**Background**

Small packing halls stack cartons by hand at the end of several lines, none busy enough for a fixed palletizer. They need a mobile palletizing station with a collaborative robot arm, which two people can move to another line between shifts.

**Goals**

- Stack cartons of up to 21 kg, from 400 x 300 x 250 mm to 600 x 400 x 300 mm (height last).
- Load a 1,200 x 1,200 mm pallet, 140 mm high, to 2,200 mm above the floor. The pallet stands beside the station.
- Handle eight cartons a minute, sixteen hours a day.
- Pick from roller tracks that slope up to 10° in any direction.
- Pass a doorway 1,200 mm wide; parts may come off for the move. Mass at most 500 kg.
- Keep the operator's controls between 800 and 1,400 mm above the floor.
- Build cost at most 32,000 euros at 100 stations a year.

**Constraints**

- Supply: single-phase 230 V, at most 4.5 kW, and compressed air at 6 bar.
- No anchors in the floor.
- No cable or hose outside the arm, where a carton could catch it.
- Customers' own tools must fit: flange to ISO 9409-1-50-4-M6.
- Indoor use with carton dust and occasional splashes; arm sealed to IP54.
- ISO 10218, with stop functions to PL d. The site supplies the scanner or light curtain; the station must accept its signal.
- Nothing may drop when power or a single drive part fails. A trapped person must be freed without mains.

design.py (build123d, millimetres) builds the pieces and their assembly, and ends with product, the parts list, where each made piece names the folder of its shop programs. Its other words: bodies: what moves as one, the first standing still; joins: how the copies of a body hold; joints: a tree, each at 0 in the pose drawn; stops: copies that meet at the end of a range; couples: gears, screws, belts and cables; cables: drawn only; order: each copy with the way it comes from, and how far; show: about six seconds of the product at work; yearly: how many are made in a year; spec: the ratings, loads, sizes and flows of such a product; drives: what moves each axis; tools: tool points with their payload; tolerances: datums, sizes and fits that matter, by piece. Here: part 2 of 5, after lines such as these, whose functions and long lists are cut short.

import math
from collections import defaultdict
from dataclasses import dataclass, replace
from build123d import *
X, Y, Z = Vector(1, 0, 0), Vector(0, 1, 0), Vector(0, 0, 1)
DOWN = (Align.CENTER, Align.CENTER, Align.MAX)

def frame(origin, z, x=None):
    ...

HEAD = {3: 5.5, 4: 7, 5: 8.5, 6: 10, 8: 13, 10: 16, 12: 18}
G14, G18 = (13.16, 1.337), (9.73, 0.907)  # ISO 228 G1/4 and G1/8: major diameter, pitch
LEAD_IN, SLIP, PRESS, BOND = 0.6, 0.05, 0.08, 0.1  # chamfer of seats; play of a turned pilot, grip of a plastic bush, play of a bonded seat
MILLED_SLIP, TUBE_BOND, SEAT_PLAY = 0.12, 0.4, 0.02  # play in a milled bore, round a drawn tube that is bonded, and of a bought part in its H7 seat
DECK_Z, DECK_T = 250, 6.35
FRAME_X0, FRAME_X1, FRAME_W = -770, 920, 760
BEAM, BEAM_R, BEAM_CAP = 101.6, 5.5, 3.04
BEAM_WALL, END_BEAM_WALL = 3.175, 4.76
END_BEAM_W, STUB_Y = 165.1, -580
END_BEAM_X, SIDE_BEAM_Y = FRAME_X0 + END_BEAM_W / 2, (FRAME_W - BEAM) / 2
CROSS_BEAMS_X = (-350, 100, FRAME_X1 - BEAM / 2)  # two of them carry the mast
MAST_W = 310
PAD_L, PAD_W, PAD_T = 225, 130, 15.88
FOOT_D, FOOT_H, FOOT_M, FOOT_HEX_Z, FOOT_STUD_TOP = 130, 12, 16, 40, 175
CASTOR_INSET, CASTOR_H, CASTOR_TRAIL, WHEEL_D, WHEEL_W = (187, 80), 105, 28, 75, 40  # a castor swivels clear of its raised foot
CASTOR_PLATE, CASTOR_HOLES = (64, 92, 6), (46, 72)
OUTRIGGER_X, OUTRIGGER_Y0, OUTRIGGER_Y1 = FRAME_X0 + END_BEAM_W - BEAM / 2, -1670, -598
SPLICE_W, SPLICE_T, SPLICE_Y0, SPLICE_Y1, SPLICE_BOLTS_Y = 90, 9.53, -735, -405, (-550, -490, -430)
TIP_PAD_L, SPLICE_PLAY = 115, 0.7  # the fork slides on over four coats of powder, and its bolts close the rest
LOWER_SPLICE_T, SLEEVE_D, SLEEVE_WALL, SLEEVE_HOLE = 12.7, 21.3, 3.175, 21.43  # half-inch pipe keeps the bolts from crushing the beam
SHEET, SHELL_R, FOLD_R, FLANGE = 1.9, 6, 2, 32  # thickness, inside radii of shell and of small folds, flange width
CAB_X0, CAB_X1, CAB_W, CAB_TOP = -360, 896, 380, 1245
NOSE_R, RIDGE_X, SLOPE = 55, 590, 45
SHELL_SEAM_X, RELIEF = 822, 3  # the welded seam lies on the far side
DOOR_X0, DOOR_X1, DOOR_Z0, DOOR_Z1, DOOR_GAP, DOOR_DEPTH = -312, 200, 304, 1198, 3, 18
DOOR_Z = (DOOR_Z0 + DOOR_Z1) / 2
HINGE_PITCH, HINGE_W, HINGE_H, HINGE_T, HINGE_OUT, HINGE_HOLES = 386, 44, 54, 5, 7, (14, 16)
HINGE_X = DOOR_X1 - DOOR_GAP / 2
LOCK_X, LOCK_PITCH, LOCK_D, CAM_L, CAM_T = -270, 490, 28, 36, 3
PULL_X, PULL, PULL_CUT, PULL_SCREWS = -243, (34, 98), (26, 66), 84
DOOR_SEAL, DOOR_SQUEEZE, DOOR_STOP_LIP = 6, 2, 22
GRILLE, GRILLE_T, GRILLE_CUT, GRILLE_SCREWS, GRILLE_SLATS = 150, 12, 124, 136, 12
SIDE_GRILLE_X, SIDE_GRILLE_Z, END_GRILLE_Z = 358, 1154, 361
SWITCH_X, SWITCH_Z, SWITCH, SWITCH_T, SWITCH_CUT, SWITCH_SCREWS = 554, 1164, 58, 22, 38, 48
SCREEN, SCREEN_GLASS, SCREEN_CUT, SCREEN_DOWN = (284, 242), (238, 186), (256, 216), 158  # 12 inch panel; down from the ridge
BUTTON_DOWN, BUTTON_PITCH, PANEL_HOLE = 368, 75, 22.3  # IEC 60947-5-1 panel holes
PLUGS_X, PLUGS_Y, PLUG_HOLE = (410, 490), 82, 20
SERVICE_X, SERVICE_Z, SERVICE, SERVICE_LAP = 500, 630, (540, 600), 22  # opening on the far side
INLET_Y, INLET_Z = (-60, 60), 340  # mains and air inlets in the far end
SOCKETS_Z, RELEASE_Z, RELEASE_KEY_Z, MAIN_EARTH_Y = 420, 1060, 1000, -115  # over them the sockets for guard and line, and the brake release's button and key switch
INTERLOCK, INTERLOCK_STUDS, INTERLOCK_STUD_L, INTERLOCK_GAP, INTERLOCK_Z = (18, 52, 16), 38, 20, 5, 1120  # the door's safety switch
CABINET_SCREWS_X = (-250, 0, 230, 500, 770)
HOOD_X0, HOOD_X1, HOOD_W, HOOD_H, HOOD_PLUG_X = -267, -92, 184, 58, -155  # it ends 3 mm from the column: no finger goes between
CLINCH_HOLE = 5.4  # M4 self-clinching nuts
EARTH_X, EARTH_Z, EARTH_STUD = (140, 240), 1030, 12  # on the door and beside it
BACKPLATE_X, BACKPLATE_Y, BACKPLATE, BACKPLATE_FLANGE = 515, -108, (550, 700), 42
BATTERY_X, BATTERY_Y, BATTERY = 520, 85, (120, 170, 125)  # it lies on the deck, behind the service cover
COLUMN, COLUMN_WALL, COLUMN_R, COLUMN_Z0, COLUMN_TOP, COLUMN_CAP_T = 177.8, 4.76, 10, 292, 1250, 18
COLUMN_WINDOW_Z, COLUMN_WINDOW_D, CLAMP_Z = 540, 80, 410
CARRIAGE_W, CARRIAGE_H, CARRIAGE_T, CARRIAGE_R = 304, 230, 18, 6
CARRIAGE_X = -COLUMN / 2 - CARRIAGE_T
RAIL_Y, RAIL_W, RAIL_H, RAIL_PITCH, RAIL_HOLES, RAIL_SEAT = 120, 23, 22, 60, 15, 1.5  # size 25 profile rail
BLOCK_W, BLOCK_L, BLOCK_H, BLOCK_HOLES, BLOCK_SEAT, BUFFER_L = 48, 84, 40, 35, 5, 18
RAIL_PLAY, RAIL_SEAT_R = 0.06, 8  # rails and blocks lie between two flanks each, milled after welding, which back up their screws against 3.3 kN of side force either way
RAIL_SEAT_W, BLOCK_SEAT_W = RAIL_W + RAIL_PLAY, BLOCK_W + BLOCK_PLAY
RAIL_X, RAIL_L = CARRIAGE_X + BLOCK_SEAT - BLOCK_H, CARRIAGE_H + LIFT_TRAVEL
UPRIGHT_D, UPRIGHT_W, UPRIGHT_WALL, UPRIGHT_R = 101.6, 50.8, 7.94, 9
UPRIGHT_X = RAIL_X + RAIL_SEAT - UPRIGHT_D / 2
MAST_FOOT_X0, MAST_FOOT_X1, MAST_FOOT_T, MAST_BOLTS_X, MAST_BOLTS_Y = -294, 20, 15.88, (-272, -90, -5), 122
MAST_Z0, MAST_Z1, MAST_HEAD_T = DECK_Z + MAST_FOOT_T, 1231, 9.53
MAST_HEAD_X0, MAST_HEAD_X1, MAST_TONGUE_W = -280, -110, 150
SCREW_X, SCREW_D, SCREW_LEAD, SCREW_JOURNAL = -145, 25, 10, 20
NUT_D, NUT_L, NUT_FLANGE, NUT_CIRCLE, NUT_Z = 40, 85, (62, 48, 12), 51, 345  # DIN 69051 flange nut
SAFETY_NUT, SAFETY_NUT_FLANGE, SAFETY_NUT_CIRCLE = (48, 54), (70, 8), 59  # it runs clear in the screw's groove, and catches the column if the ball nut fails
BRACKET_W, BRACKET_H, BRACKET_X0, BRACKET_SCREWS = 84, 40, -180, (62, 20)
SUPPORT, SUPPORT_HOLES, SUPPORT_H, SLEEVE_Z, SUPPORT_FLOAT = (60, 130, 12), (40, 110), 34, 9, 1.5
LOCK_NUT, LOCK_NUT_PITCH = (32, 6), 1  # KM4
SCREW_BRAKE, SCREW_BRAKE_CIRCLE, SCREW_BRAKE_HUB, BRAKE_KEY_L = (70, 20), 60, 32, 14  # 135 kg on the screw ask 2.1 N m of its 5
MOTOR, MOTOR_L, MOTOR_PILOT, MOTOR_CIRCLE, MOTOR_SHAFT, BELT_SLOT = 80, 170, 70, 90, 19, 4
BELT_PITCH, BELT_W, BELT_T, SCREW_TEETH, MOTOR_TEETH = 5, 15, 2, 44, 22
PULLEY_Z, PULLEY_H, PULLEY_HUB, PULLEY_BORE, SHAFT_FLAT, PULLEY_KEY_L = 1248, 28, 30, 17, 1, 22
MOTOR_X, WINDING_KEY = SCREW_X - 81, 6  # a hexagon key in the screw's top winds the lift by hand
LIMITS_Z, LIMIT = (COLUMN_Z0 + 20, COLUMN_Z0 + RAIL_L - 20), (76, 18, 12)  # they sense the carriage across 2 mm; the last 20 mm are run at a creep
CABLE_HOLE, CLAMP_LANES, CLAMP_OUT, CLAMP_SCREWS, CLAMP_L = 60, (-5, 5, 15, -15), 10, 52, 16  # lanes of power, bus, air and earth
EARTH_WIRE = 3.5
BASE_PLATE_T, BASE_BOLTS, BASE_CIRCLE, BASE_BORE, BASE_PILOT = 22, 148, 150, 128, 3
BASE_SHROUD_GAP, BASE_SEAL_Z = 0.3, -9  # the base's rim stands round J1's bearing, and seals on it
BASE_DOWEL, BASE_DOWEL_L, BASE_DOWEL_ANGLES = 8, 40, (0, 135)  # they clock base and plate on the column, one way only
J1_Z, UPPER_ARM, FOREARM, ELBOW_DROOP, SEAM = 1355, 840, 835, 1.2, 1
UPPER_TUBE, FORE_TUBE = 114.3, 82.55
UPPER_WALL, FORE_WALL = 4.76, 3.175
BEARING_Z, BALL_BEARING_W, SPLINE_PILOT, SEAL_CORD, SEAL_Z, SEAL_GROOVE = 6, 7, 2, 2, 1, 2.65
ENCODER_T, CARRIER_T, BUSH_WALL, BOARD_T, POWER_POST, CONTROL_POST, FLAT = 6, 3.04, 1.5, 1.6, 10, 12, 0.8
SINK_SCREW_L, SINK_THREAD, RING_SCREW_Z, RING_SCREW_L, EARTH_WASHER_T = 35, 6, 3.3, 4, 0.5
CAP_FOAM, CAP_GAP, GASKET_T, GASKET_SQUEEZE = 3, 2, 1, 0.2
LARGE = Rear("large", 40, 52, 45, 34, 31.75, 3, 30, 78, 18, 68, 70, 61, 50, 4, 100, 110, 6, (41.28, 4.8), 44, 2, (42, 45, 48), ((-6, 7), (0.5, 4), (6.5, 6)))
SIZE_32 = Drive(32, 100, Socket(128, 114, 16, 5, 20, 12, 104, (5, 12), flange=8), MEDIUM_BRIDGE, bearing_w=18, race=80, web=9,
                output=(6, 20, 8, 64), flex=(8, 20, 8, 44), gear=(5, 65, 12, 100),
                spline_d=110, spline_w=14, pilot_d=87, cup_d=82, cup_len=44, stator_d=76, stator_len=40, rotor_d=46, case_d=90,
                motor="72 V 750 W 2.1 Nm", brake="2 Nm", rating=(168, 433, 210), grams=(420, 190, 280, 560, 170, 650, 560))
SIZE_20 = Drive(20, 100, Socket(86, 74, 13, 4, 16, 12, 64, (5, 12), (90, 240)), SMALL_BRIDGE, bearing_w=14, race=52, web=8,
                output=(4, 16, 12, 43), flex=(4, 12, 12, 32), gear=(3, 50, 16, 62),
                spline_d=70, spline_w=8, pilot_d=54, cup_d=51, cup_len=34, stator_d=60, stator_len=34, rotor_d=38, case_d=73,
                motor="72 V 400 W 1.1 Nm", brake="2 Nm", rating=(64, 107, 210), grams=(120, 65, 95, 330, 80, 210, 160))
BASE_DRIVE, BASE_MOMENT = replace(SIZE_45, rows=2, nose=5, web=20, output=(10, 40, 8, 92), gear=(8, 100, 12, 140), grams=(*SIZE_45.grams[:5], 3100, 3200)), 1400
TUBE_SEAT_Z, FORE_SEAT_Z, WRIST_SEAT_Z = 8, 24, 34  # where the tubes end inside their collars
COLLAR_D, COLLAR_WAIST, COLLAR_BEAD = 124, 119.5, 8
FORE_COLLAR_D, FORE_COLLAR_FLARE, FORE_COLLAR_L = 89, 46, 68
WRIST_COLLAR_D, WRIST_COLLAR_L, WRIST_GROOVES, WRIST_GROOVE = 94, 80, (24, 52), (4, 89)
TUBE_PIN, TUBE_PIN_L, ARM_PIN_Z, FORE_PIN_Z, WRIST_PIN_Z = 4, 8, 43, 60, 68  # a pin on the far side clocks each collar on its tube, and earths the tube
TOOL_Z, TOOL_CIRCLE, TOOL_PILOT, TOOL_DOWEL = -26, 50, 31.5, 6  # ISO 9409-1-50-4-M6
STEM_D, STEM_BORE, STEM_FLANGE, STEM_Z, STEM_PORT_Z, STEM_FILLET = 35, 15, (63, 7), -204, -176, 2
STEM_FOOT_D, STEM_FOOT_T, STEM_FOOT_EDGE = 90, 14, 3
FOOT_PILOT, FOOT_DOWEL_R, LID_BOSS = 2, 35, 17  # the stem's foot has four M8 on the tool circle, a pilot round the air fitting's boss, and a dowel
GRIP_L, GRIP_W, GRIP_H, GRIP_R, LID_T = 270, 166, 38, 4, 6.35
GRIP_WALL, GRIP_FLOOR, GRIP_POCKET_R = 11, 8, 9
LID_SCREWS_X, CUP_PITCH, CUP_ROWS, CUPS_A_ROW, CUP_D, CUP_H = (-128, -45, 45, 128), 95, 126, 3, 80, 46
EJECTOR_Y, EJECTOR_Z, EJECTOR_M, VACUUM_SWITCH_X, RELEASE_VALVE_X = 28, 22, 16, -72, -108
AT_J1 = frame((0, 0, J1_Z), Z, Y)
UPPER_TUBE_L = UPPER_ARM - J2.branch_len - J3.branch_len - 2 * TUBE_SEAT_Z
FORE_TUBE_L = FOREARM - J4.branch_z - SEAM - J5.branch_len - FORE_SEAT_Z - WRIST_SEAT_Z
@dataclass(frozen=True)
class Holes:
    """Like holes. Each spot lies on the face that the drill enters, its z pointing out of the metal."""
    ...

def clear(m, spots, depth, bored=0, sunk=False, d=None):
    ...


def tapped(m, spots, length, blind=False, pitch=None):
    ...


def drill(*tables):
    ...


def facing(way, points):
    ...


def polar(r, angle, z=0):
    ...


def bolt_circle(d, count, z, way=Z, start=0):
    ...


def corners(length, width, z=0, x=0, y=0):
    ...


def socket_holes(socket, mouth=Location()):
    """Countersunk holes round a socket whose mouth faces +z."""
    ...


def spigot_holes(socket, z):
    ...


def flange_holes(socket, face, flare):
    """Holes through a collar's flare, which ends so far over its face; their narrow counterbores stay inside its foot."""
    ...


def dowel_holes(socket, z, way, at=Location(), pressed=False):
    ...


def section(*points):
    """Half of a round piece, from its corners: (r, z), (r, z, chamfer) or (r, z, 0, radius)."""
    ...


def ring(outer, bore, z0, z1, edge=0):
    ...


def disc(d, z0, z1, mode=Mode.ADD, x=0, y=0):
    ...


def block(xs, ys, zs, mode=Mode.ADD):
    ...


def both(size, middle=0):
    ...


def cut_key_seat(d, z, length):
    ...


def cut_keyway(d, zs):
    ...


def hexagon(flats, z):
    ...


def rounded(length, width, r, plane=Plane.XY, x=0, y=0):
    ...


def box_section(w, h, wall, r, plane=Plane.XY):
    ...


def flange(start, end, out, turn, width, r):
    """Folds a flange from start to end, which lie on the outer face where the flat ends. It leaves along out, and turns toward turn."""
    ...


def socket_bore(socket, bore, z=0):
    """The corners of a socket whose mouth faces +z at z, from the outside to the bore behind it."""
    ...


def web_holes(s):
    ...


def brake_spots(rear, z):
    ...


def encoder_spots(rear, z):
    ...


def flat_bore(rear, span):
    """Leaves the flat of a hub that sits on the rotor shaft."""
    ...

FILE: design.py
def brake_holes(rear):
    return [clear(rear.m, brake_spots(rear, rear.brake_len), rear.brake_len, bored=rear.m + 1), tapped(3, encoder_spots(rear, rear.brake_len), 7)]


def make_brake_body(rear):
    with BuildPart() as body:
        revolve(ring(rear.brake_d, rear.race + 1, 0, rear.brake_len, 0.3), Axis.Z)
        disc(rear.brake_circle - 2 * rear.m - 1, 2, 5.4, Mode.SUBTRACT)
        drill(*brake_holes(rear))
    return body.part


def make_brake_disc(rear):
    with BuildPart() as rotor:
        revolve(ring(rear.race, rear.journal - 1, 0.5, rear.brake_len - 1), Axis.Z)
        revolve(ring(rear.brake_circle - 2 * rear.m - 2, rear.race - 1, 2.2, 5.2), Axis.Z)
        flat_bore(rear, (0.5, rear.brake_len - 1))
    return rotor.part


def encoder_holes(rear):
    return clear(3, encoder_spots(rear, ENCODER_T), ENCODER_T, sunk=True)


def make_encoder_head(rear):
    with BuildPart() as head:
        revolve(ring(rear.encoder_d, rear.ring_d + 1, 0, ENCODER_T), Axis.Z)
        drill(encoder_holes(rear))
        with Locations(frame((0, 0, RING_SCREW_Z), X)):  # a way for the key to the ring's set screw
            Cylinder(1.7, rear.encoder_d, mode=Mode.SUBTRACT)
    return head.part


def encoder_ring_holes(rear, bore):
    return [tapped(3, facing(X, [(rear.ring_d / 2, 0, RING_SCREW_Z)]), (rear.ring_d - bore) / 2 + 0.5)]


def make_encoder_ring(rear, bore):
    with BuildPart() as magnet:
        revolve(ring(rear.ring_d, bore, 0.6, ENCODER_T, 0.3), Axis.Z)
        drill(*encoder_ring_holes(rear, bore))
    return magnet.part


def make_bush(rear):
    outer = rear.tube_end / 2 + BUSH_WALL + PRESS / 2
    with BuildPart() as bush:
        revolve(section((rear.tube_end / 2, -1, 0.3), (outer + 1.5, -1), (outer + 1.5, 0), (outer, 0), (outer, CARRIER_T, 0.3), (rear.tube_end / 2, CARRIER_T)), Axis.Z)
    return bush.part


def post_threads(m, length):
    return [tapped(m, facing(Z, [(0, 0, length)]), m + 4)]


def make_post(m, length):
    with BuildPart() as post:
        extrude(hexagon(HEAD[m], 0), length)
        disc(m, -m - 3, 0)
        drill(*post_threads(m, length))
    return post.part


def make_o_ring(bore, cord):
    with BuildPart() as o_ring:
        Torus((bore + cord) / 2, cord / 2)
    return o_ring.part


# ================================================================== base, tubes and collars
BASE_Z = COLUMN_TOP + BASE_PLATE_T - J1_Z  # the base's underside, from the seam of J1


def base_dowel_spots(z, way=Z):
    return facing(way, [polar(BASE_CIRCLE / 2, angle, z) for angle in BASE_DOWEL_ANGLES])


def base_plate_holes():
    return [clear(12, facing(Z, corners(BASE_BOLTS, BASE_BOLTS, BASE_PLATE_T)), BASE_PLATE_T, bored=12.5), clear(8, bolt_circle(BASE_CIRCLE, 8, 0, -Z, 22.5), BASE_PLATE_T, bored=8.5),
            Holes(base_dowel_spots(BASE_PLATE_T), BASE_DOWEL - 0.02, BASE_PLATE_T, reamed=True)]


def make_base_plate():
    """Flush with the column all round, so that it has no edge that comes down on the cabinet or passes the hood."""
    with BuildPart() as plate:
        extrude(rounded(COLUMN, COLUMN, COLUMN_R), BASE_PLATE_T)
        disc(BASE_BORE + 6, BASE_PLATE_T - BASE_PILOT - 0.5, BASE_PLATE_T, Mode.SUBTRACT)
        disc(CABLE_HOLE, 0, BASE_PLATE_T, Mode.SUBTRACT)
        drill(*base_plate_holes())
    return plate.part


def base_holes():
    dowels = Holes([AT_J1.inverse() * spot for spot in base_dowel_spots(J1_Z + BASE_Z, -Z)], BASE_DOWEL + SEAT_PLAY, (BASE_DOWEL_L - BASE_PLATE_T) / 2 + 2, blind=True, reamed=True)
    return [tapped(8, bolt_circle(BASE_CIRCLE, 8, BASE_Z, -Z, 22.5), 20, True), dowels, web_holes(BASE_DRIVE)]


def make_base():
    """J1's output flange as well: eight M10 clamp the bearing's inner ring to its web."""
    s, pilot = BASE_DRIVE, (BASE_BORE + 6 - MILLED_SLIP) / 2
    outer, shroud, seat, bore, floor = s.socket.outer / 2, s.socket.d / 2 + BASE_SHROUD_GAP, (s.race + SEAT_PLAY) / 2, s.rear.tube_end / 2, s.bearing_z - 1
    with BuildPart() as base:
        revolve(section((BASE_BORE / 2, BASE_Z - BASE_PILOT), (pilot, BASE_Z - BASE_PILOT, LEAD_IN), (pilot, BASE_Z), (outer, BASE_Z, LEAD_IN), (outer, -SEAM, LEAD_IN),
                        (shroud, -SEAM, LEAD_IN), (shroud, floor), (seat, floor, LEAD_IN), (seat, s.face_z), (bore, s.face_z, 0.3), (bore, s.web_z, 1),
                        (BASE_BORE / 2, s.web_z, 0, 5)), Axis.Z)
        revolve(ring(s.socket.d + 1.7 * SEAL_CORD, s.socket.d, *both(SEAL_GROOVE, BASE_SEAL_Z)), Axis.Z, mode=Mode.SUBTRACT)
        drill(*base_holes())
    return base.part


def pin_holes(side, d, bore, *zs):
    return Holes(facing(X * side, [(side * d / 2, 0, z) for z in zs]), TUBE_PIN, (d - bore) / 2 + 0.5)


def arm_collar_holes(k, sizes):
    return [flange_holes(k, Location(), sizes[0]), dowel_holes(k, 0, -Z, pressed=True), pin_holes(1, COLLAR_WAIST, UPPER_TUBE, ARM_PIN_Z)]


def make_arm_collar(k, sizes):
    flare, length = sizes
    seat, bore, pilot = (UPPER_TUBE + TUBE_BOND) / 2, UPPER_TUBE / 2 - UPPER_WALL, (k.d - MILLED_SLIP) / 2
    with BuildPart() as collar:
        revolve(section((bore, -k.depth, LEAD_IN), (pilot, -k.depth, LEAD_IN), (pilot, 0), (k.outer / 2, 0, 0.5), (k.outer / 2, k.flange + 1), (COLLAR_D / 2, flare - 10, 0, 24),
                        (COLLAR_D / 2, length, 1), (seat, length, LEAD_IN), (seat, TUBE_SEAT_Z), (bore, TUBE_SEAT_Z)), Axis.Z)
        revolve(ring(COLLAR_D + 2, COLLAR_WAIST, flare + 2, length - COLLAR_BEAD), Axis.Z, mode=Mode.SUBTRACT)
        drill(*arm_collar_holes(k, sizes))
    return collar.part


def forearm_collar_holes():
    k = SIZE_32.socket
    return [flange_holes(k, frame(Z * -k.depth, -Z, X), FORE_COLLAR_FLARE - k.depth), dowel_holes(k, -k.depth, Z), pin_holes(1, FORE_COLLAR_D, FORE_TUBE, -FORE_PIN_Z)]


def make_forearm_collar():
    k, seat, bore = SIZE_32.socket, (FORE_TUBE + TUBE_BOND) / 2, FORE_TUBE / 2 - FORE_WALL
    with BuildPart() as collar:
        revolve(section(*socket_bore(k, 2 * bore), (bore, -FORE_SEAT_Z), (seat, -FORE_SEAT_Z), (seat, -FORE_COLLAR_L, LEAD_IN), (FORE_COLLAR_D / 2, -FORE_COLLAR_L, 1),
                        (FORE_COLLAR_D / 2, -FORE_COLLAR_FLARE, 0, 30), (k.outer / 2, -k.depth - 1)), Axis.Z)
        drill(*forearm_collar_holes())
    return collar.part


def wrist_collar_holes():
    k = SIZE_20.socket
    return [spigot_holes(k, -k.depth / 2), dowel_holes(k, 0.5 - k.depth, -Z, pressed=True), pin_holes(-1, WRIST_COLLAR_D, FORE_TUBE, WRIST_PIN_Z)]


def make_wrist_collar():
    k, seat, bore = SIZE_20.socket, (FORE_TUBE + TUBE_BOND) / 2, FORE_TUBE / 2 - FORE_WALL
    inner, plug = k.d / 2 - k.wall, (k.d - SLIP) / 2
    with BuildPart() as collar:
        revolve(section((inner, 0.5 - k.depth, LEAD_IN), (plug, 0.5 - k.depth, 1), (plug, 0), (WRIST_COLLAR_D / 2, 0, 3), (WRIST_COLLAR_D / 2, WRIST_COLLAR_L, 2),
                        (seat, WRIST_COLLAR_L, LEAD_IN), (seat, WRIST_SEAT_Z), (bore, WRIST_SEAT_Z), (bore, 12), (inner, 3)), Axis.Z)
        for z in WRIST_GROOVES:
            revolve(ring(WRIST_COLLAR_D + 2, WRIST_GROOVE[1], z, z + WRIST_GROOVE[0]), Axis.Z, mode=Mode.SUBTRACT)
        drill(*wrist_collar_holes())
    return collar.part


def upper_arm_tube():
    inset = ARM_PIN_Z - TUBE_SEAT_Z
    return UPPER_TUBE, UPPER_WALL, UPPER_TUBE_L, [pin_holes(1, UPPER_TUBE, UPPER_TUBE - 2 * UPPER_WALL, inset, UPPER_TUBE_L - inset)]


def forearm_tube():
    return FORE_TUBE, FORE_WALL, FORE_TUBE_L, [pin_holes(-1, FORE_TUBE, FORE_TUBE - 2 * FORE_WALL, WRIST_PIN_Z - WRIST_SEAT_Z, FORE_TUBE_L + FORE_SEAT_Z - FORE_PIN_Z)]


def make_tube(d, wall, length, holes=()):
    with BuildPart() as tube:
        revolve(ring(d, d - 2 * wall, 0, length), Axis.Z)
        drill(*holes)
    return tube.part


# ================================================================== gripper
def tool_flange_holes():
    through = -TOOL_Z - SEAM - SIZE_20.socket.depth
    return [tapped(6, bolt_circle(TOOL_CIRCLE, 4, TOOL_Z, -Z, 45), through), Holes(bolt_circle(TOOL_CIRCLE, 1, TOOL_Z, -Z), TOOL_DOWEL + SEAT_PLAY, through, reamed=True),
            dowel_holes(SIZE_20.socket, TOOL_Z + through, Z), socket_holes(SIZE_20.socket, Pos(0, 0, -SEAM))]


def make_tool_flange():
    k = SIZE_20.socket
    with BuildPart() as tool:
        revolve(section((TOOL_PILOT / 2, TOOL_Z, LEAD_IN), (k.outer / 2, TOOL_Z, 3), *socket_bore(k, TOOL_PILOT, -SEAM)), Axis.Z)
        drill(*tool_flange_holes())
    return tool.part


def stem_holes():
    """The key for the upper screws passes through the foot's threads."""
    t = STEM_FLANGE[1]
    return [clear(6, bolt_circle(TOOL_CIRCLE, 4, TOOL_Z, Z, 45), t), Holes(bolt_circle(TOOL_CIRCLE, 1, TOOL_Z), TOOL_DOWEL - 0.02, t, reamed=True),
            tapped(8, bolt_circle(TOOL_CIRCLE, 4, STEM_Z, -Z, 45), STEM_FOOT_T), Holes(facing(-Z, [(FOOT_DOWEL_R, 0, STEM_Z)]), TOOL_DOWEL + SEAT_PLAY, 8, blind=True, reamed=True),
            Holes(facing(-X, [(-STEM_D / 2, 0, STEM_PORT_Z)]), 7, (STEM_D - STEM_BORE) / 2 + 1)]


def make_stem():
    """One piece with both its flanges."""
    (d, t), foot_z, recess = STEM_FLANGE, STEM_Z + STEM_FOOT_T, LID_BOSS / 2 + 0.5
    pilot, foot_pilot = (TOOL_PILOT - SLIP) / 2, (TOOL_PILOT - MILLED_SLIP) / 2
    with BuildPart() as stem:
        revolve(section((STEM_BORE / 2, STEM_Z + 0.5), (recess, STEM_Z + 0.5), (recess, STEM_Z - FOOT_PILOT), (foot_pilot, STEM_Z - FOOT_PILOT, LEAD_IN), (foot_pilot, STEM_Z),
                        (STEM_FOOT_D / 2, STEM_Z, 0.5), (STEM_FOOT_D / 2, foot_z, STEM_FOOT_EDGE), (STEM_D / 2, foot_z, 0, STEM_FILLET), (STEM_D / 2, TOOL_Z - t, 0, STEM_FILLET),
                        (d / 2, TOOL_Z - t, 0.5), (d / 2, TOOL_Z, 0.5), (pilot, TOOL_Z), (pilot, TOOL_Z + 4, LEAD_IN), (STEM_BORE / 2, TOOL_Z + 4)), Axis.Z)
        drill(*stem_holes())
    return stem.part


def lid_spots(z):
    return facing(Z, [(x, y, z) for x in LID_SCREWS_X for y in both(GRIP_W - GRIP_WALL)])


def lid_holes():
    return [clear(4, lid_spots(LID_T), LID_T), clear(8, bolt_circle(TOOL_CIRCLE, 4, LID_T, Z, 45), LID_T, d=8.4), Holes(on_top([(FOOT_DOWEL_R, 0)], LID_T), TOOL_DOWEL - 0.02, LID_T, reamed=True),
            tapped(G18[0], on_top([(x, 0) for x in (0, VACUUM_SWITCH_X, RELEASE_VALVE_X)], LID_T), LID_T, pitch=G18[1])]


def make_gripper_lid():
    with BuildPart() as lid:
        extrude(rounded(GRIP_L, GRIP_W, GRIP_R), LID_T)
        revolve(ring(TOOL_PILOT, LID_BOSS, LID_T - FOOT_PILOT - 0.5, LID_T), Axis.Z, mode=Mode.SUBTRACT)
        drill(*lid_holes())
    return lid.part


def make_gripper_gasket():
    with BuildPart() as gasket:
        extrude(rounded(GRIP_L, GRIP_W, GRIP_R), GASKET_T)
        extrude(rounded(GRIP_L - 2 * GRIP_WALL, GRIP_W - 2 * GRIP_WALL, GRIP_POCKET_R), GASKET_T, mode=Mode.SUBTRACT)
        drill(clear(4, lid_spots(GASKET_T), GASKET_T))
    return gasket.part


def gripper_body_holes():
    cups = [((k - (CUPS_A_ROW - 1) / 2) * CUP_PITCH, y, 0) for k in range(CUPS_A_ROW) for y in both(CUP_ROWS)]
    return [tapped(4, lid_spots(GRIP_H), 11, True), tapped(G14[0], facing(-Z, cups), GRIP_FLOOR, pitch=G14[1]),
            tapped(EJECTOR_M, facing(X, [(GRIP_L / 2, y, EJECTOR_Z) for y in (-EJECTOR_Y, EJECTOR_Y)]), GRIP_WALL, pitch=1.5),
            tapped(G18[0], facing(Y, [(25 - GRIP_L / 2, GRIP_W / 2, EJECTOR_Z)]), GRIP_WALL, pitch=G18[1])]


def make_gripper_body():
    """One vacuum chamber behind all the cups."""
    with BuildPart() as body:
        extrude(rounded(GRIP_L, GRIP_W, GRIP_R), GRIP_H)
        extrude(rounded(GRIP_L - 2 * GRIP_WALL, GRIP_W - 2 * GRIP_WALL, GRIP_POCKET_R, Plane.XY.offset(GRIP_FLOOR)), GRIP_H, mode=Mode.SUBTRACT)
        drill(*gripper_body_holes())
    return body.part


def make_cup_holder():
    with BuildPart() as holder:
        extrude(hexagon(17, 0), 6)
        disc(G14[0], -7, 0)
        disc(10, 6, 13)
        disc(5, -7, 13, Mode.SUBTRACT)
    return holder.part


def make_suction_cup():
    r, waist = CUP_D / 2, CUP_D / 4
    outside = [(9, 6), (9, 9), (r - 1, 16), (r - 1, 22), (waist, 29), (waist - 1, 36), (r - 2, CUP_H - 3), (r, CUP_H)]
    with BuildPart() as cup:
        revolve(section((5, 6), *outside, (r - 2, CUP_H), (waist - 3, 37), (waist - 2, 28), (r - 3, 21), (r - 3, 17), (9, 13), (5, 13)), Axis.Z)
    return cup.part


def make_ejector():
    with BuildPart() as ejector:
        extrude(hexagon(19, 0), 4)
        disc(15, 4, 9)
        disc(EJECTOR_M, -GRIP_WALL, 0)
        disc(13, -62, -GRIP_WALL)
        disc(8, -40, 9, Mode.SUBTRACT)
        with Locations((0, 0, -32)):
            Box(16, 5, 10, mode=Mode.SUBTRACT)
    return ejector.part


def make_pipe_plug():
    with BuildPart() as plug:
        extrude(hexagon(14, 0), 6)
        disc(G18[0], -8, 0)
    return plug.part


def make_air_elbow():
    """Passes the air line through the lid, and splits it for the two ejectors."""
    with BuildPart() as elbow:
        extrude(hexagon(13, 0), 5)
        disc(G18[0], -LID_T, 0)
        disc(12, 5, 21)
        disc(8, -LID_T - 9, -LID_T)
    return elbow.part


def make_vacuum_switch():
    with BuildPart() as switch:
        extrude(hexagon(14, 0), 4)
        disc(G18[0], -LID_T, 0)
        extrude(rounded(26, 26, 3, Plane.XY.offset(4)), 18)
    return switch.part


def make_release_valve():
    """Lets air into the chamber to set the carton down; without current it is shut."""
    with BuildPart() as valve:
        extrude(hexagon(14, 0), 4)
        disc(G18[0], -LID_T, 0)
        extrude(rounded(24, 18, 3, Plane.XY.offset(4)), 11)
    return valve.part


# ================================================================== base frame
END_BEAM_L, END_BEAM_Y = FRAME_W / 2 - STUB_Y - 2 * BEAM_CAP, (FRAME_W / 2 + STUB_Y) / 2
SIDE_BEAM_L = FRAME_X1 - BEAM_CAP - FRAME_X0 - END_BEAM_W
SIDE_BEAM_X, CROSS_BEAM_L = FRAME_X1 - BEAM_CAP - SIDE_BEAM_L / 2, FRAME_W - 2 * BEAM
OUTRIGGER_L, OUTRIGGER_Y = OUTRIGGER_Y1 - OUTRIGGER_Y0 - 2 * BEAM_CAP, (OUTRIGGER_Y0 + OUTRIGGER_Y1) / 2
FEET_X, TIP_FOOT_Y = (FRAME_X0 + BEAM / 2, FRAME_X1 - BEAM / 2), OUTRIGGER_Y0 + BEAM / 2
AT_BATTERY = frame((BATTERY_X, BATTERY_Y, DECK_Z), Z, Y)
MAST_BOLTS = [(x, y) for x in MAST_BOLTS_X for y in (-MAST_BOLTS_Y, MAST_BOLTS_Y)]
CABINET_SCREWS_Y = CAB_W / 2 - FLANGE + 12
BACKPLATE_FEET, BACKPLATE_FOOT_Z = (-220, 0, 220), -26


def stud_holes(points, wall):
    return clear(FOOT_M, facing(-Z, [(x, y, -BEAM / 2) for x, y in points]), wall, d=20)


def make_beam(w, wall, length, along, holes):
    with BuildPart() as beam:
        extrude(box_section(w, BEAM, wall, BEAM_R, Plane.YZ if along == "X" else Plane.XZ), length / 2, both=True)
        drill(*holes)
    return beam.part


def end_beam():
    bolts = facing(Z, [(OUTRIGGER_X - END_BEAM_X, y - END_BEAM_Y, BEAM / 2) for y in SPLICE_BOLTS_Y])
    return END_BEAM_W, END_BEAM_WALL, END_BEAM_L, "Y", [Holes(bolts, SLEEVE_HOLE, BEAM), stud_holes([(FEET_X[0] - END_BEAM_X, y - END_BEAM_Y) for y in (-SIDE_BEAM_Y, SIDE_BEAM_Y)], END_BEAM_WALL)]


def side_beam():
    return BEAM, BEAM_WALL, SIDE_BEAM_L, "X", [stud_holes([(FEET_X[1] - SIDE_BEAM_X, 0)], BEAM_WALL)]


def cross_beam():
    return BEAM, BEAM_WALL, CROSS_BEAM_L, "Y", [clear(5, facing(-Z, [(0, 0, -BEAM / 2)]), BEAM_WALL)]  # a vent for welding


def outrigger_beam():
    return BEAM, BEAM_WALL, OUTRIGGER_L, "Y", [stud_holes([(0, TIP_FOOT_Y - OUTRIGGER_Y)], BEAM_WALL)]


def make_plate(xs, ys, t, r, holes=()):
    with BuildPart() as plate:
        extrude(rounded(xs[1] - xs[0], ys[1] - ys[0], r, x=sum(xs) / 2, y=sum(ys) / 2), t)
        drill(*holes)
    return plate.part


def beam_cap(w):
    return both(w), both(BEAM), BEAM_CAP, BEAM_R, []


def on_top(points, t):
    return facing(Z, [(x, y, t) for x, y in points])


def deck_holes():
    shell = [(x, y) for x in CABINET_SCREWS_X for y in (-CABINET_SCREWS_Y, CABINET_SCREWS_Y)]
    backplate = [(BACKPLATE_X + u, BACKPLATE_Y + BACKPLATE_FOOT_Z) for u in BACKPLATE_FEET]
    battery = [tuple((AT_BATTERY * spot).position)[:2] for spot in unit_holes(*BATTERY[:2]).spots]
    return [clear(6, facing(-Z, shell), DECK_T, d=8), tapped(6, on_top(backplate, DECK_T), DECK_T), tapped(4, on_top(battery, DECK_T), DECK_T),
            clear(12, on_top(MAST_BOLTS, DECK_T), DECK_T), clear(10, on_top([(OUTRIGGER_X, y) for y in SPLICE_BOLTS_Y], DECK_T), DECK_T)]


def make_deck():
    stub_x, half = FRAME_X0 + END_BEAM_W, FRAME_W / 2
    with BuildPart() as deck:
        with BuildSketch() as outline:
            Polygon((FRAME_X0, STUB_Y), (stub_x, STUB_Y), (stub_x, -half), (FRAME_X1, -half), (FRAME_X1, half), (FRAME_X0, half), align=None)
            fillet(outline.vertices(), 3)
        extrude(amount=DECK_T)
        drill(*deck_holes())
    return deck.part


def mast_pad():
    return (CROSS_BEAMS_X[0] + BEAM / 2, CROSS_BEAMS_X[1] - BEAM / 2), both(MAST_W), PAD_T, 5, [tapped(12, on_top(MAST_BOLTS, PAD_T), PAD_T)]


def corner_pad():
    """Its origin is the frame's corner; it carries a levelling foot and a castor."""
    castor = facing(Z, corners(*CASTOR_HOLES, PAD_T, *CASTOR_INSET))
    return (0, PAD_L), (0, PAD_W), PAD_T, 3, [tapped(FOOT_M, on_top([(BEAM / 2, BEAM / 2)], PAD_T), PAD_T), tapped(8, castor, PAD_T)]


def tip_pad():
    return both(SPLICE_W), (-BEAM / 2, TIP_PAD_L - BEAM / 2), PAD_T, 3, [tapped(FOOT_M, on_top([(0, 0)], PAD_T), PAD_T)]


def splice_plate(top):
    t = SPLICE_T if top else LOWER_SPLICE_T
    spots = on_top([(0, y) for y in SPLICE_BOLTS_Y], t)
    return both(SPLICE_W), (SPLICE_Y0, SPLICE_Y1), t, 3, [clear(10, spots, t, sunk=True) if top else tapped(10, spots, t)]


def splice_packer():
    return both(SPLICE_W - 10), (SPLICE_Y0 + 6, OUTRIGGER_Y1 - 8), DECK_T + SPLICE_PLAY, 3, []


def make_foot_pad():
    r = FOOT_D / 2
    with BuildPart() as pad:
        revolve(section((0, 0), (r, 0), (r, FOOT_H - 4, 0, 3), (16, FOOT_H), (13, FOOT_H + 9), (FOOT_M / 2, FOOT_H + 9), (FOOT_M / 2, 6), (0, 6)), Axis.Z)
    return pad.part


def make_foot_stud():
    with BuildPart() as stud:
        disc(FOOT_M, 6, FOOT_STUD_TOP)
        extrude(hexagon(24, FOOT_HEX_Z), 14)
    return stud.part


def castor_holes():
    return clear(8, facing(-Z, corners(*CASTOR_HOLES, -CASTOR_PLATE[2])), CASTOR_PLATE[2])


def make_castor_plate():
    with BuildPart() as plate:
        extrude(rounded(*CASTOR_PLATE[:2], 6), -CASTOR_PLATE[2])
        disc(52, -12, -CASTOR_PLATE[2])
        disc(16.1, -12, -2, Mode.SUBTRACT)
        drill(castor_holes())
    return plate.part


AXLE = Vector(0, CASTOR_TRAIL, WHEEL_D / 2 - CASTOR_H)


def make_castor_fork():
    with BuildPart() as fork:
        disc(54, -18, -12.05)
        disc(16, -13, -3)
        with BuildSketch(Plane.YZ) as cheek:
            Polygon((-18, -17), (AXLE.Y - 10, AXLE.Z - 12), (AXLE.Y + 13, AXLE.Z - 12), (AXLE.Y + 13, AXLE.Z + 14), (18, -17), align=None)
            fillet(cheek.vertices().group_by(Axis.Y)[0], 9)
        extrude(amount=WHEEL_W / 2 + 4.5, both=True)
        block(both(WHEEL_W + 1), both(200), (-CASTOR_H, -18), Mode.SUBTRACT)
        with Locations(frame(AXLE, X)):
            Cylinder(6, WHEEL_W + 12)
    return fork.part


def make_castor_wheel():
    r, w = WHEEL_D / 2, WHEEL_W / 2
    with BuildPart() as wheel:
        revolve(section((6.05, -w - 0.4), (12, -w - 0.4), (14, 4 - w), (r - 12, 4 - w), (r - 10, -w), (r, -w, 0, 5), (r, w, 0, 5), (r - 10, w), (r - 12, w - 4), (14, w - 4), (12, w + 0.4), (6.05, w + 0.4)), Axis.Z)
    return wheel.part


# ================================================================== lift
UPRIGHT_L, COLUMN_L = MAST_Z1 - MAST_Z0, COLUMN_TOP - COLUMN_CAP_T - COLUMN_Z0
RAIL_SCREWS = [RAIL_L / 2 + (k - (RAIL_HOLES - 1) / 2) * RAIL_PITCH for k in range(RAIL_HOLES)]
BUFFER_H, BUFFER_X, BUFFER_Z = COLUMN_Z0 - MAST_Z0, RAIL_X + RAIL_H + BUFFER_L / 2 + 0.5, COLUMN_Z0 + RAIL_L + BUFFER_L / 2  # the lower ones stand on the foot, the upper ones end the rails
RAIL_SEAT_ZS = (BUFFER_H - RAIL_SEAT_R, BUFFER_H + RAIL_L + BUFFER_L + RAIL_SEAT_R)
SCREW_BRAKE_Z, PULLEY_KEY_Z = MAST_Z0 + SUPPORT_H - 1, PULLEY_Z + PULLEY_H / 2
BRAKE_KEY_Z = SCREW_BRAKE_Z + 1 + SCREW_BRAKE[1] / 2
BLOCKS = corners(2 * RAIL_Y, CARRIAGE_H - BLOCK_L)
AT_CARRIAGE = frame((CARRIAGE_X, 0, COLUMN_Z0 + CARRIAGE_H / 2), X, Y)
AT_COLUMN_CLAMP, AT_COLUMN_EARTH = frame((COLUMN / 2, 0, CLAMP_Z), X, Y), frame((COLUMN / 2, -45, CLAMP_Z + 70), X)
LIMIT_X, LIMIT_SCREWS = CARRIAGE_X - 2 - LIMIT[0], (8, 24)


def mast_foot():
    return (MAST_FOOT_X0, MAST_FOOT_X1), both(MAST_W), MAST_FOOT_T, 6, [clear(12, on_top(MAST_BOLTS, MAST_FOOT_T), MAST_FOOT_T),
                                                                       tapped(6, facing(Z, corners(*SUPPORT_HOLES, MAST_FOOT_T, SCREW_X)), MAST_FOOT_T),
                                                                       tapped(6, on_top([(BUFFER_X, y) for y in (-RAIL_Y, RAIL_Y)], MAST_FOOT_T), MAST_FOOT_T)]

def upright_holes():
    """Rail and upper buffer go on the milled seat; the limit switches lie between the uprights, where the cabinet can't strike them as it is lowered."""
    face = [(UPRIGHT_D / 2 - RAIL_SEAT, 0, z - MAST_Z0) for z in (*(COLUMN_Z0 + z for z in RAIL_SCREWS), BUFFER_Z)]
    side = [(LIMIT_X + u - UPRIGHT_X, -UPRIGHT_W / 2, z - MAST_Z0) for z in LIMITS_Z for u in LIMIT_SCREWS]
    return [tapped(6, facing(X, face), UPRIGHT_WALL - RAIL_SEAT), tapped(4, facing(-Y, side), UPRIGHT_WALL)]


def make_upright():
    with BuildPart() as upright:
        extrude(box_section(UPRIGHT_D, UPRIGHT_W, UPRIGHT_WALL, UPRIGHT_R), UPRIGHT_L)
        low, high = RAIL_SEAT_ZS
        seat = rounded(RAIL_SEAT_W, high - low, RAIL_SEAT_R, Plane.YZ.offset(UPRIGHT_D / 2), y=(low + high) / 2)
        extrude(seat, -RAIL_SEAT, mode=Mode.SUBTRACT)
        drill(*upright_holes())
    return upright.part


def motor_spots(z):
    return [Pos(MOTOR_X, 0) * spot for spot in bolt_circle(MOTOR_CIRCLE, 4, z, Z, 45)]


def mast_head_holes():
    return [tapped(6, facing(Z, corners(*SUPPORT_HOLES, MAST_HEAD_T, SCREW_X)), MAST_HEAD_T)]


def make_mast_head():
    """The runner blocks slide on past its tongue; slots let the motor tension the belt."""
    edge = RAIL_X + 4.5
    with BuildPart() as head:
        with BuildSketch() as outline:
            with Locations((edge, 0)):
                Rectangle(UPRIGHT_D + 8, MAST_W, align=(Align.MAX, Align.CENTER))
            with Locations((MAST_HEAD_X0, 0)):
                Rectangle(MAST_HEAD_X1 - MAST_HEAD_X0, MAST_TONGUE_W, align=(Align.MIN, Align.CENTER))
            fillet(outline.vertices(), 4)
            with Locations((MOTOR_X, 0)):
                SlotCenterToCenter(BELT_SLOT, MOTOR_PILOT + 0.4, mode=Mode.SUBTRACT)
            with Locations(*(spot.position for spot in motor_spots(0))):
                SlotCenterToCenter(BELT_SLOT, 7, mode=Mode.SUBTRACT)
            with Locations((MAST_HEAD_X1, 0)):
                SlotCenterToCenter(2 * (MAST_HEAD_X1 - SCREW_X), SCREW_JOURNAL + 3, mode=Mode.SUBTRACT)
        extrude(amount=MAST_HEAD_T)
        drill(*mast_head_holes())
    return head.part


def column_holes():
    return [tapped(4, facing(X, [(COLUMN / 2, y, CLAMP_Z - COLUMN_Z0) for y in both(CLAMP_SCREWS)]), COLUMN_WALL)]


def make_column():
    with BuildPart() as column:
        extrude(box_section(COLUMN, COLUMN, COLUMN_WALL, COLUMN_R), COLUMN_L)
        with Locations(frame((COLUMN / 2, 0, COLUMN_WINDOW_Z - COLUMN_Z0), X)):
            Cylinder(COLUMN_WINDOW_D / 2, 4 * COLUMN_WALL, mode=Mode.SUBTRACT)
        drill(*column_holes())
    return column.part


def column_cap():
    bolts = facing(Z, corners(BASE_BOLTS, BASE_BOLTS, COLUMN_CAP_T))
    dowels = Holes(base_dowel_spots(COLUMN_CAP_T), BASE_DOWEL + SEAT_PLAY, COLUMN_CAP_T, reamed=True)
    return both(COLUMN), both(COLUMN), COLUMN_CAP_T, COLUMN_R, [tapped(12, bolts, COLUMN_CAP_T), dowels, Holes(on_top([(0, 0)], COLUMN_CAP_T), CABLE_HOLE, COLUMN_CAP_T)]


def carriage_holes():
    blocks = [p for b in BLOCKS for p in corners(BLOCK_HOLES, BLOCK_HOLES, CARRIAGE_T, b.X, b.Y)]
    bracket = corners(*BRACKET_SCREWS, CARRIAGE_T, y=NUT_Z + BRACKET_H / 2 - AT_CARRIAGE.position.Z)
    return [clear(6, facing(Z, blocks), CARRIAGE_T - BLOCK_SEAT), tapped(8, facing(Z, bracket), CARRIAGE_T)]


def make_carriage():
    """A channel sets the two runner blocks of each rail in line."""
    with BuildPart() as carriage:
        extrude(rounded(CARRIAGE_W, CARRIAGE_H, CARRIAGE_R), CARRIAGE_T)
        for x in (-RAIL_Y, RAIL_Y):
            block(both(BLOCK_SEAT_W, x), both(CARRIAGE_H), (0, BLOCK_SEAT), Mode.SUBTRACT)
        drill(*carriage_holes())
    return carriage.part


def nut_spots(z):
    return facing(-Z, [polar(NUT_CIRCLE / 2, side + angle, z) for side in (0, 180) for angle in (-45, 0, 45)])


def safety_nut_spots(z):
    return facing(Z, [polar(SAFETY_NUT_CIRCLE / 2, angle, z) for angle in (-30, 30, 150, 210)])


def safety_nut_holes():
    return clear(6, safety_nut_spots(SAFETY_NUT_FLANGE[1]), SAFETY_NUT_FLANGE[1])


def make_safety_nut():
    """Its sleeve stands over the ball nut; its thread is left out, like that of the screw."""
    (d, length), (wide, t), over = SAFETY_NUT, SAFETY_NUT_FLANGE, NUT_L - NUT_FLANGE[2] - BRACKET_H + 1
    with BuildPart() as nut:
        disc(wide, 0, t)
        disc(d, 0, length)
        disc(NUT_D + 1, 0, over, Mode.SUBTRACT)
        disc(SCREW_D + 0.1, 0, length, Mode.SUBTRACT)
        drill(safety_nut_holes())
    return nut.part


def nut_bracket_holes():
    screws = [(BRACKET_X0 - SCREW_X, p.X, p.Y) for p in corners(*BRACKET_SCREWS, y=BRACKET_H / 2)]
    return [tapped(6, nut_spots(0), 16, True), clear(8, facing(-X, screws), CARRIAGE_X - BRACKET_X0), tapped(6, safety_nut_spots(BRACKET_H), 13, True)]


def make_nut_bracket():
    with BuildPart() as bracket:
        block((BRACKET_X0 - SCREW_X, CARRIAGE_X - SCREW_X), both(BRACKET_W), (0, BRACKET_H))
        disc(NUT_D + 0.1, 0, BRACKET_H, Mode.SUBTRACT)
        with Locations(Rot(180, 0, 0)):
            Cone(NUT_D / 2 - 1, NUT_D / 2 + 0.05 + LEAD_IN, 1.05 + LEAD_IN, align=DOWN, mode=Mode.SUBTRACT)
        drill(*nut_bracket_holes())
    return bracket.part


def rail_profile(play):
    w, waist = RAIL_W / 2 + play, RAIL_W / 2 - 3 + play
    half = [(w, 0), (w, 7), (waist, 10), (waist, 13), (w, 16), (w, RAIL_H + play)]
    with BuildSketch(Plane.XZ) as profile:
        Polygon(*half, *((-x, z) for x, z in reversed(half)), align=None)
    return profile.sketch


def rail_holes():
    return clear(6, on_top([(0, y) for y in RAIL_SCREWS], RAIL_H), RAIL_H, bored=9)


def make_rail():
    with BuildPart() as rail:
        extrude(rail_profile(0), RAIL_L, dir=Y)
        drill(rail_holes())
    return rail.part


def runner_block_holes():
    return [tapped(6, facing(Z, corners(BLOCK_HOLES, BLOCK_HOLES, BLOCK_H)), 8)]


def make_runner_block():
    with BuildPart() as runner:
        block(both(BLOCK_W), both(BLOCK_L - 26), (5.5, BLOCK_H))
        block(both(BLOCK_W - 2), both(BLOCK_L), (5.5, BLOCK_H - 2))
        extrude(rail_profile(0.04), BLOCK_L, both=True, mode=Mode.SUBTRACT)
        drill(*runner_block_holes())
    return runner.part


def buffer_holes():
    return clear(6, on_top([(0, 0)], BUFFER_H), BUFFER_H, bored=BUFFER_H - 13)


def make_buffer():
    with BuildPart() as buffer:
        block(both(RAIL_W), both(BUFFER_L), (0, BUFFER_H))
        drill(buffer_holes())
    return buffer.part


def keyed_end(d):
    """A pulley's seat: the key carries the torque, and a set screw on the flat keeps the pulley on."""
    disc(d - 0.02, PULLEY_Z, PULLEY_Z + PULLEY_H)
    block((d / 2 - 0.01 - SHAFT_FLAT, d), both(d), (PULLEY_Z + PULLEY_H - 10, PULLEY_Z + PULLEY_H), Mode.SUBTRACT)
    cut_key_seat(d, PULLEY_KEY_Z, PULLEY_KEY_L)


def make_key(width, length):
    with BuildPart() as key:
        with BuildSketch():
            SlotOverall(length, width)
        extrude(amount=width)
    return key.part


def make_ball_screw():
    with BuildPart() as screw:
        disc(SCREW_JOURNAL, MAST_Z0 + 2, MAST_Z0 + SLEEVE_Z + 2)  # the lock nut's thread
        disc(SCREW_JOURNAL + 0.01, MAST_Z0 + SLEEVE_Z + 2, MAST_Z0 + SUPPORT_H)
        disc(SCREW_JOURNAL - 0.02, MAST_Z0 + SUPPORT_H, MAST_Z0 + SUPPORT_H + SCREW_BRAKE[1])
        disc(SCREW_D, MAST_Z0 + SUPPORT_H + SCREW_BRAKE[1], MAST_Z1 - SUPPORT_H)
        disc(SCREW_JOURNAL + 0.01, MAST_Z1 - SUPPORT_H, PULLEY_Z)
        cut_key_seat(SCREW_JOURNAL, BRAKE_KEY_Z, BRAKE_KEY_L)
        keyed_end(PULLEY_BORE)
        extrude(hexagon(WINDING_KEY, PULLEY_Z + PULLEY_H), -WINDING_KEY, mode=Mode.SUBTRACT)
    return screw.part


def ball_nut_holes():
    return clear(6, nut_spots(-NUT_FLANGE[2]), NUT_FLANGE[2])


def make_ball_nut():
    d, flats, t = NUT_FLANGE
    with BuildPart() as nut:
        disc(d, -t, 0)
        block(both(d), both(flats), (-t, 0), Mode.INTERSECT)
        disc(NUT_D, 0, NUT_L - t)
        disc(SCREW_D + 0.1, -t, NUT_L, Mode.SUBTRACT)
        drill(ball_nut_holes())
    return nut.part


def support_holes():
    return clear(6, facing(Z, corners(*SUPPORT_HOLES, SUPPORT[2])), SUPPORT[2])


def screw_brake_threads():
    return [tapped(4, bolt_circle(SCREW_BRAKE_CIRCLE, 3, SUPPORT_H - 1), 12)]


def make_screw_support(fixed):
    """The fixed one takes the thrust and carries the brake; in the other the bearing floats."""
    play = 0.05 if fixed else SUPPORT_FLOAT
    with BuildPart() as support:
        extrude(rounded(*SUPPORT[:2], 5), SUPPORT[2])
        disc(SCREW_BRAKE[0] if fixed else 57, 0, SUPPORT_H - 1)
        disc(30.1, 0, SUPPORT_H, Mode.SUBTRACT)
        disc(36.1, 12 - play, 24 + play, Mode.SUBTRACT)
        drill(support_holes())
        if fixed:
            disc(LOCK_NUT[0] + 10, 0, SLEEVE_Z + 0.5, Mode.SUBTRACT)
            drill(*screw_brake_threads())
    return support.part


def lock_nut_holes():
    return [tapped(SCREW_JOURNAL, on_top([(0, 0)], LOCK_NUT[1]), LOCK_NUT[1], pitch=LOCK_NUT_PITCH)]


def make_bearing_lock_nut():
    d, t = LOCK_NUT
    with BuildPart() as nut:
        disc(d, 0, t)
        with PolarLocations(d / 2, 4):
            block((-2, 1), both(4), (0, t), Mode.SUBTRACT)
        drill(*lock_nut_holes())
    return nut.part


def screw_brake_holes():
    return clear(4, bolt_circle(SCREW_BRAKE_CIRCLE, 3, SCREW_BRAKE[1]), SCREW_BRAKE[1], bored=4.5)


def make_screw_brake():
    d, length = SCREW_BRAKE
    with BuildPart() as body:
        revolve(ring(d, SCREW_BRAKE_HUB + 1, 0, length, 0.3), Axis.Z)
        disc(SCREW_BRAKE_CIRCLE - 9, 3, 6.4, Mode.SUBTRACT)
        drill(screw_brake_holes())
    return body.part


def make_screw_brake_hub():
    with BuildPart() as hub:
        revolve(ring(SCREW_BRAKE_HUB, SCREW_JOURNAL + 0.02, 1, SCREW_BRAKE[1] + 1), Axis.Z)
        revolve(ring(SCREW_BRAKE_CIRCLE - 10, SCREW_BRAKE_HUB - 1, 3.2, 6.2), Axis.Z)
        cut_keyway(SCREW_JOURNAL, (1, SCREW_BRAKE[1] + 1))
    return hub.part


def make_support_sleeve():
    with BuildPart() as sleeve:
        revolve(ring(30, SCREW_JOURNAL, SLEEVE_Z, SUPPORT_H), Axis.Z)
        revolve(ring(36, 29, 12, 24), Axis.Z)
    return sleeve.part


def lift_motor_holes():
    return [tapped(6, bolt_circle(MOTOR_CIRCLE, 4, 0, Z, 45), 12)]


def make_lift_motor():
    with BuildPart() as motor:
        extrude(rounded(MOTOR, MOTOR, 6), -14)
        with BuildSketch(Plane.XY.offset(-14)) as body:
            Rectangle(MOTOR, MOTOR)
            chamfer(body.vertices(), 16)
        extrude(amount=44 - MOTOR_L)
        disc(MOTOR - 8, -MOTOR_L, 30 - MOTOR_L)
        block((-MOTOR / 2 - 16, 0), both(40), (35 - MOTOR_L, 65 - MOTOR_L))  # sockets for power, brake and encoder
        disc(MOTOR_PILOT, 0, 3)
        disc(MOTOR_SHAFT + 4.1, -40, 3, Mode.SUBTRACT)
        drill(*lift_motor_holes())
    return motor.part


def make_lift_motor_shaft():
    with BuildPart() as shaft:
        disc(MOTOR_SHAFT + 4, MAST_Z1 - 39.95, PULLEY_Z)
        keyed_end(MOTOR_SHAFT)
    return shaft.part


def pulley_r(teeth):
    return teeth * BELT_PITCH / math.tau - 0.57


def pulley_holes(bore):
    return [tapped(5, facing(X, [(PULLEY_HUB / 2, 0, PULLEY_H - 5)]), (PULLEY_HUB - bore) / 2 + 1)]


def make_pulley(teeth, bore):
    with BuildPart() as pulley:
        with BuildSketch(Plane.XY.offset(1)):
            Circle(pulley_r(teeth))
            with PolarLocations(pulley_r(teeth) - 0.5, teeth):
                Circle(1.5, mode=Mode.SUBTRACT)
        extrude(amount=BELT_W + 1)
        for z in (0, BELT_W + 2):
            disc(2 * pulley_r(teeth) + 5, z, z + 1)
        disc(PULLEY_HUB, BELT_W + 3, PULLEY_H)
        disc(bore, 0, PULLEY_H, Mode.SUBTRACT)
        cut_keyway(bore, (0, PULLEY_H))
        drill(*pulley_holes(bore))
    return pulley.part


def make_belt():
    span, big, small = SCREW_X - MOTOR_X, pulley_r(SCREW_TEETH), pulley_r(MOTOR_TEETH)
    lean = math.degrees(math.acos((small - big) / span))
    with BuildPart() as belt:
        with BuildSketch():
            for grow, mode in ((BELT_T, Mode.ADD), (0, Mode.SUBTRACT)):
                near, far = ([X * x + polar(r + grow, a) for a in angles] for x, r, angles in ((0, big, (lean, 0, -lean)), (-span, small, (-lean, 180, lean))))
                with BuildLine():
                    ThreePointArc(*near)
                    Line(near[2], far[0])
                    ThreePointArc(*far)
                    Line(far[2], near[0])
                make_face(mode=mode)
        extrude(amount=BELT_W, dir=Z)
    return belt.part


def limit_switch_holes():
    return clear(4, on_top([(u, 0) for u in LIMIT_SCREWS], LIMIT[2]), LIMIT[2], bored=4.5)


def make_limit_switch():
    with BuildPart() as switch:
        extrude(rounded(*LIMIT[:2], 2, x=LIMIT[0] / 2), LIMIT[2])
        drill(limit_switch_holes())
    return switch.part


def cable_clamp_holes():
    return clear(4, on_top([(y, 0) for y in both(CLAMP_SCREWS)], 2 * CLAMP_OUT), 2 * CLAMP_OUT)


def make_cable_clamp():
    # its two halves and their rubber inserts are drawn as one, as they sit squeezed on the lines
    with BuildPart() as clamp:
        extrude(rounded(66, CLAMP_L, 3), 2 * CLAMP_OUT)
        for x, (_, d) in zip(CLAMP_LANES, (*LARGE.lanes, (0, EARTH_WIRE))):
            with Locations(frame((x, 0, CLAMP_OUT), Y)):
                Cylinder(d / 2, 20, mode=Mode.SUBTRACT)
        drill(cable_clamp_holes())
    return clamp.part


def make_grommet():
    r = COLUMN_WINDOW_D / 2
    with BuildPart() as grommet:
        revolve(section((r - 3, -COLUMN_WALL - 2, 0, 1), (r + 0.8, -COLUMN_WALL - 2), (r + 0.8, -COLUMN_WALL), (r, -COLUMN_WALL), (r, 0), (r + 4, 0), (r + 4, 2), (r - 3, 2, 0, 1)), Axis.Z)
    return grommet.part


# ================================================================== cabinet; its panels share the station's origin
SHELL_OUT, FOLD_OUT, NOSE_X = SHELL_R + SHEET, FOLD_R + SHEET, CAB_X1 - NOSE_R
SLOPE_OUT, SLOPE_DOWN = Z.rotate(Axis.Y, SLOPE), X.rotate(Axis.Y, SLOPE)
CONSOLE = frame((RIDGE_X, 0, CAB_TOP), SLOPE_OUT, Y)
AT_SIDE_GRILLE, AT_END_GRILLE = frame((SIDE_GRILLE_X, -CAB_W / 2, SIDE_GRILLE_Z), -Y, X), frame((CAB_X1, 0, END_GRILLE_Z), X, Y)
AT_SWITCH, AT_SCREEN = frame((SWITCH_X, -CAB_W / 2, SWITCH_Z), -Y, X), CONSOLE * Pos(0, -SCREEN_DOWN)
AT_BUTTONS = [CONSOLE * Pos((k - 1.5) * BUTTON_PITCH, -BUTTON_DOWN) for k in range(4)]
AT_HINGES = [frame((HINGE_X, -CAB_W / 2, DOOR_Z + k * HINGE_PITCH), -Y, X) for k in (-1, 0, 1)]
AT_LOCKS, AT_PULL = [frame((LOCK_X, -CAB_W / 2, z), -Y, X) for z in both(LOCK_PITCH, DOOR_Z)], frame((PULL_X, -CAB_W / 2, DOOR_Z), -Y, X)
AT_SERVICE, AT_INLETS = frame((SERVICE_X, CAB_W / 2, SERVICE_Z), Y, -X), [frame((CAB_X0, y, INLET_Z), -X, -Y) for y in INLET_Y]
AT_SOCKETS = [frame((CAB_X0, y, SOCKETS_Z), -X, -Y) for y in INLET_Y]
AT_RELEASE, AT_RELEASE_KEY = (frame((CAB_X0, 0, z), -X, -Y) for z in (RELEASE_Z, RELEASE_KEY_Z))
AT_MAIN_EARTH = frame((CAB_X0 + SHEET, MAIN_EARTH_Y, INLET_Z), X)
AT_PLUGS = facing(Z, [(x, y, CAB_TOP) for x in PLUGS_X for y in (-PLUGS_Y, PLUGS_Y)])
AT_HOOD_PLUG = frame((HOOD_PLUG_X, -HOOD_W / 2, CAB_TOP + SHEET + HOOD_H / 2 - 3), -Y)
AT_EARTHS = facing(Y, [(x, SHEET - CAB_W / 2, EARTH_Z) for x in EARTH_X])
DOOR_W, DOOR_H = DOOR_X1 - DOOR_X0, DOOR_Z1 - DOOR_Z0
STOP_Y = DOOR_DEPTH + DOOR_SEAL - DOOR_SQUEEZE  # the lip of the door stop, behind the outer face
SCREEN_SCREWS = (SCREEN[0] - 14, SCREEN[1] - 80)
AT_INTERLOCK = frame((DOOR_X0 + DOOR_STOP_LIP - 1 - INTERLOCK[0] / 2, STOP_Y + SHEET - CAB_W / 2, INTERLOCK_Z), Y, X)
AT_ACTUATOR = AT_INTERLOCK * Pos(INTERLOCK[0] + INTERLOCK_GAP, 0, -STOP_Y)


def ridge(under):
    """The ridge between top and console, so far under their outer faces."""
    return Vector(RIDGE_X - under * math.tan(math.radians(SLOPE / 2)), 0, CAB_TOP - under)


def on_slope(x, under=SHEET):
    return ridge(under) + SLOPE_DOWN * ((x - ridge(under).X) / SLOPE_DOWN.X)


def cut_out(at, size, r=3):
    extrude(rounded(*size, r, Plane(at)), 2 * SHEET, both=True, mode=Mode.SUBTRACT)


def from_behind(at, points):
    return clear(4, [at * spot for spot in facing(-Z, [p - Z * SHEET for p in points])], SHEET)


def hinge_points(side):
    return [Vector(side * HINGE_HOLES[0], y) for y in (-HINGE_HOLES[1], HINGE_HOLES[1])]


def clinch_holes(places, points):
    return Holes([at * Pos(p) for at in places for p in points], CLINCH_HOLE, SHEET)


def service_points():
    w, h = (size + SERVICE_LAP for size in SERVICE)
    return [Vector(i * w / 2, j * h / 2) for i in (-1, 0, 1) for j in (-1, 0, 1) if i or j]


def shell_feet(side):
    return clear(6, facing(Z, [(x, side * CABINET_SCREWS_Y, DECK_Z + SHEET) for x in CABINET_SCREWS_X]), SHEET)


def side_wall(side, nose=()):
    """A long wall with its four flanges; nose: the corners of the flat beyond them."""
    y = Y * (side * CAB_W / 2)
    low, top = Vector(CAB_X0 + SHELL_OUT, 0, DECK_Z + SHELL_OUT), Vector(CAB_X0 + SHELL_OUT, 0, CAB_TOP - SHEET - SHELL_OUT)
    seam, crest, foot = Vector(SHELL_SEAM_X, 0, low.Z), ridge(SHEET + SHELL_OUT), on_slope(SHELL_SEAM_X) - SLOPE_OUT * SHELL_OUT
    with BuildSketch(Plane.XZ.offset(-y.Y)) as flat:
        Polygon(*((p.X, p.Z) for p in (low, seam, *(nose or [on_slope(SHELL_SEAM_X, SHEET + SHELL_OUT)]), foot, crest, top)), align=None)
    extrude(flat.sketch, SHEET, dir=-y)
    for start, end, out in ((low, seam, -Z), (low, top, -X), (top, crest - X * RELIEF, Z), (crest + SLOPE_DOWN * RELIEF, foot, SLOPE_OUT)):
        flange(start + y, end + y, out, -y.normalized(), FLANGE, SHELL_R)


def front_panel_holes():
    grilles = [from_behind(at, corners(GRILLE_SCREWS, GRILLE_SCREWS)) for at in (AT_SIDE_GRILLE, AT_END_GRILLE)]
    return [clinch_holes(AT_HINGES, hinge_points(1)), shell_feet(-1), *grilles, from_behind(AT_SWITCH, corners(SWITCH_SCREWS, SWITCH_SCREWS))]
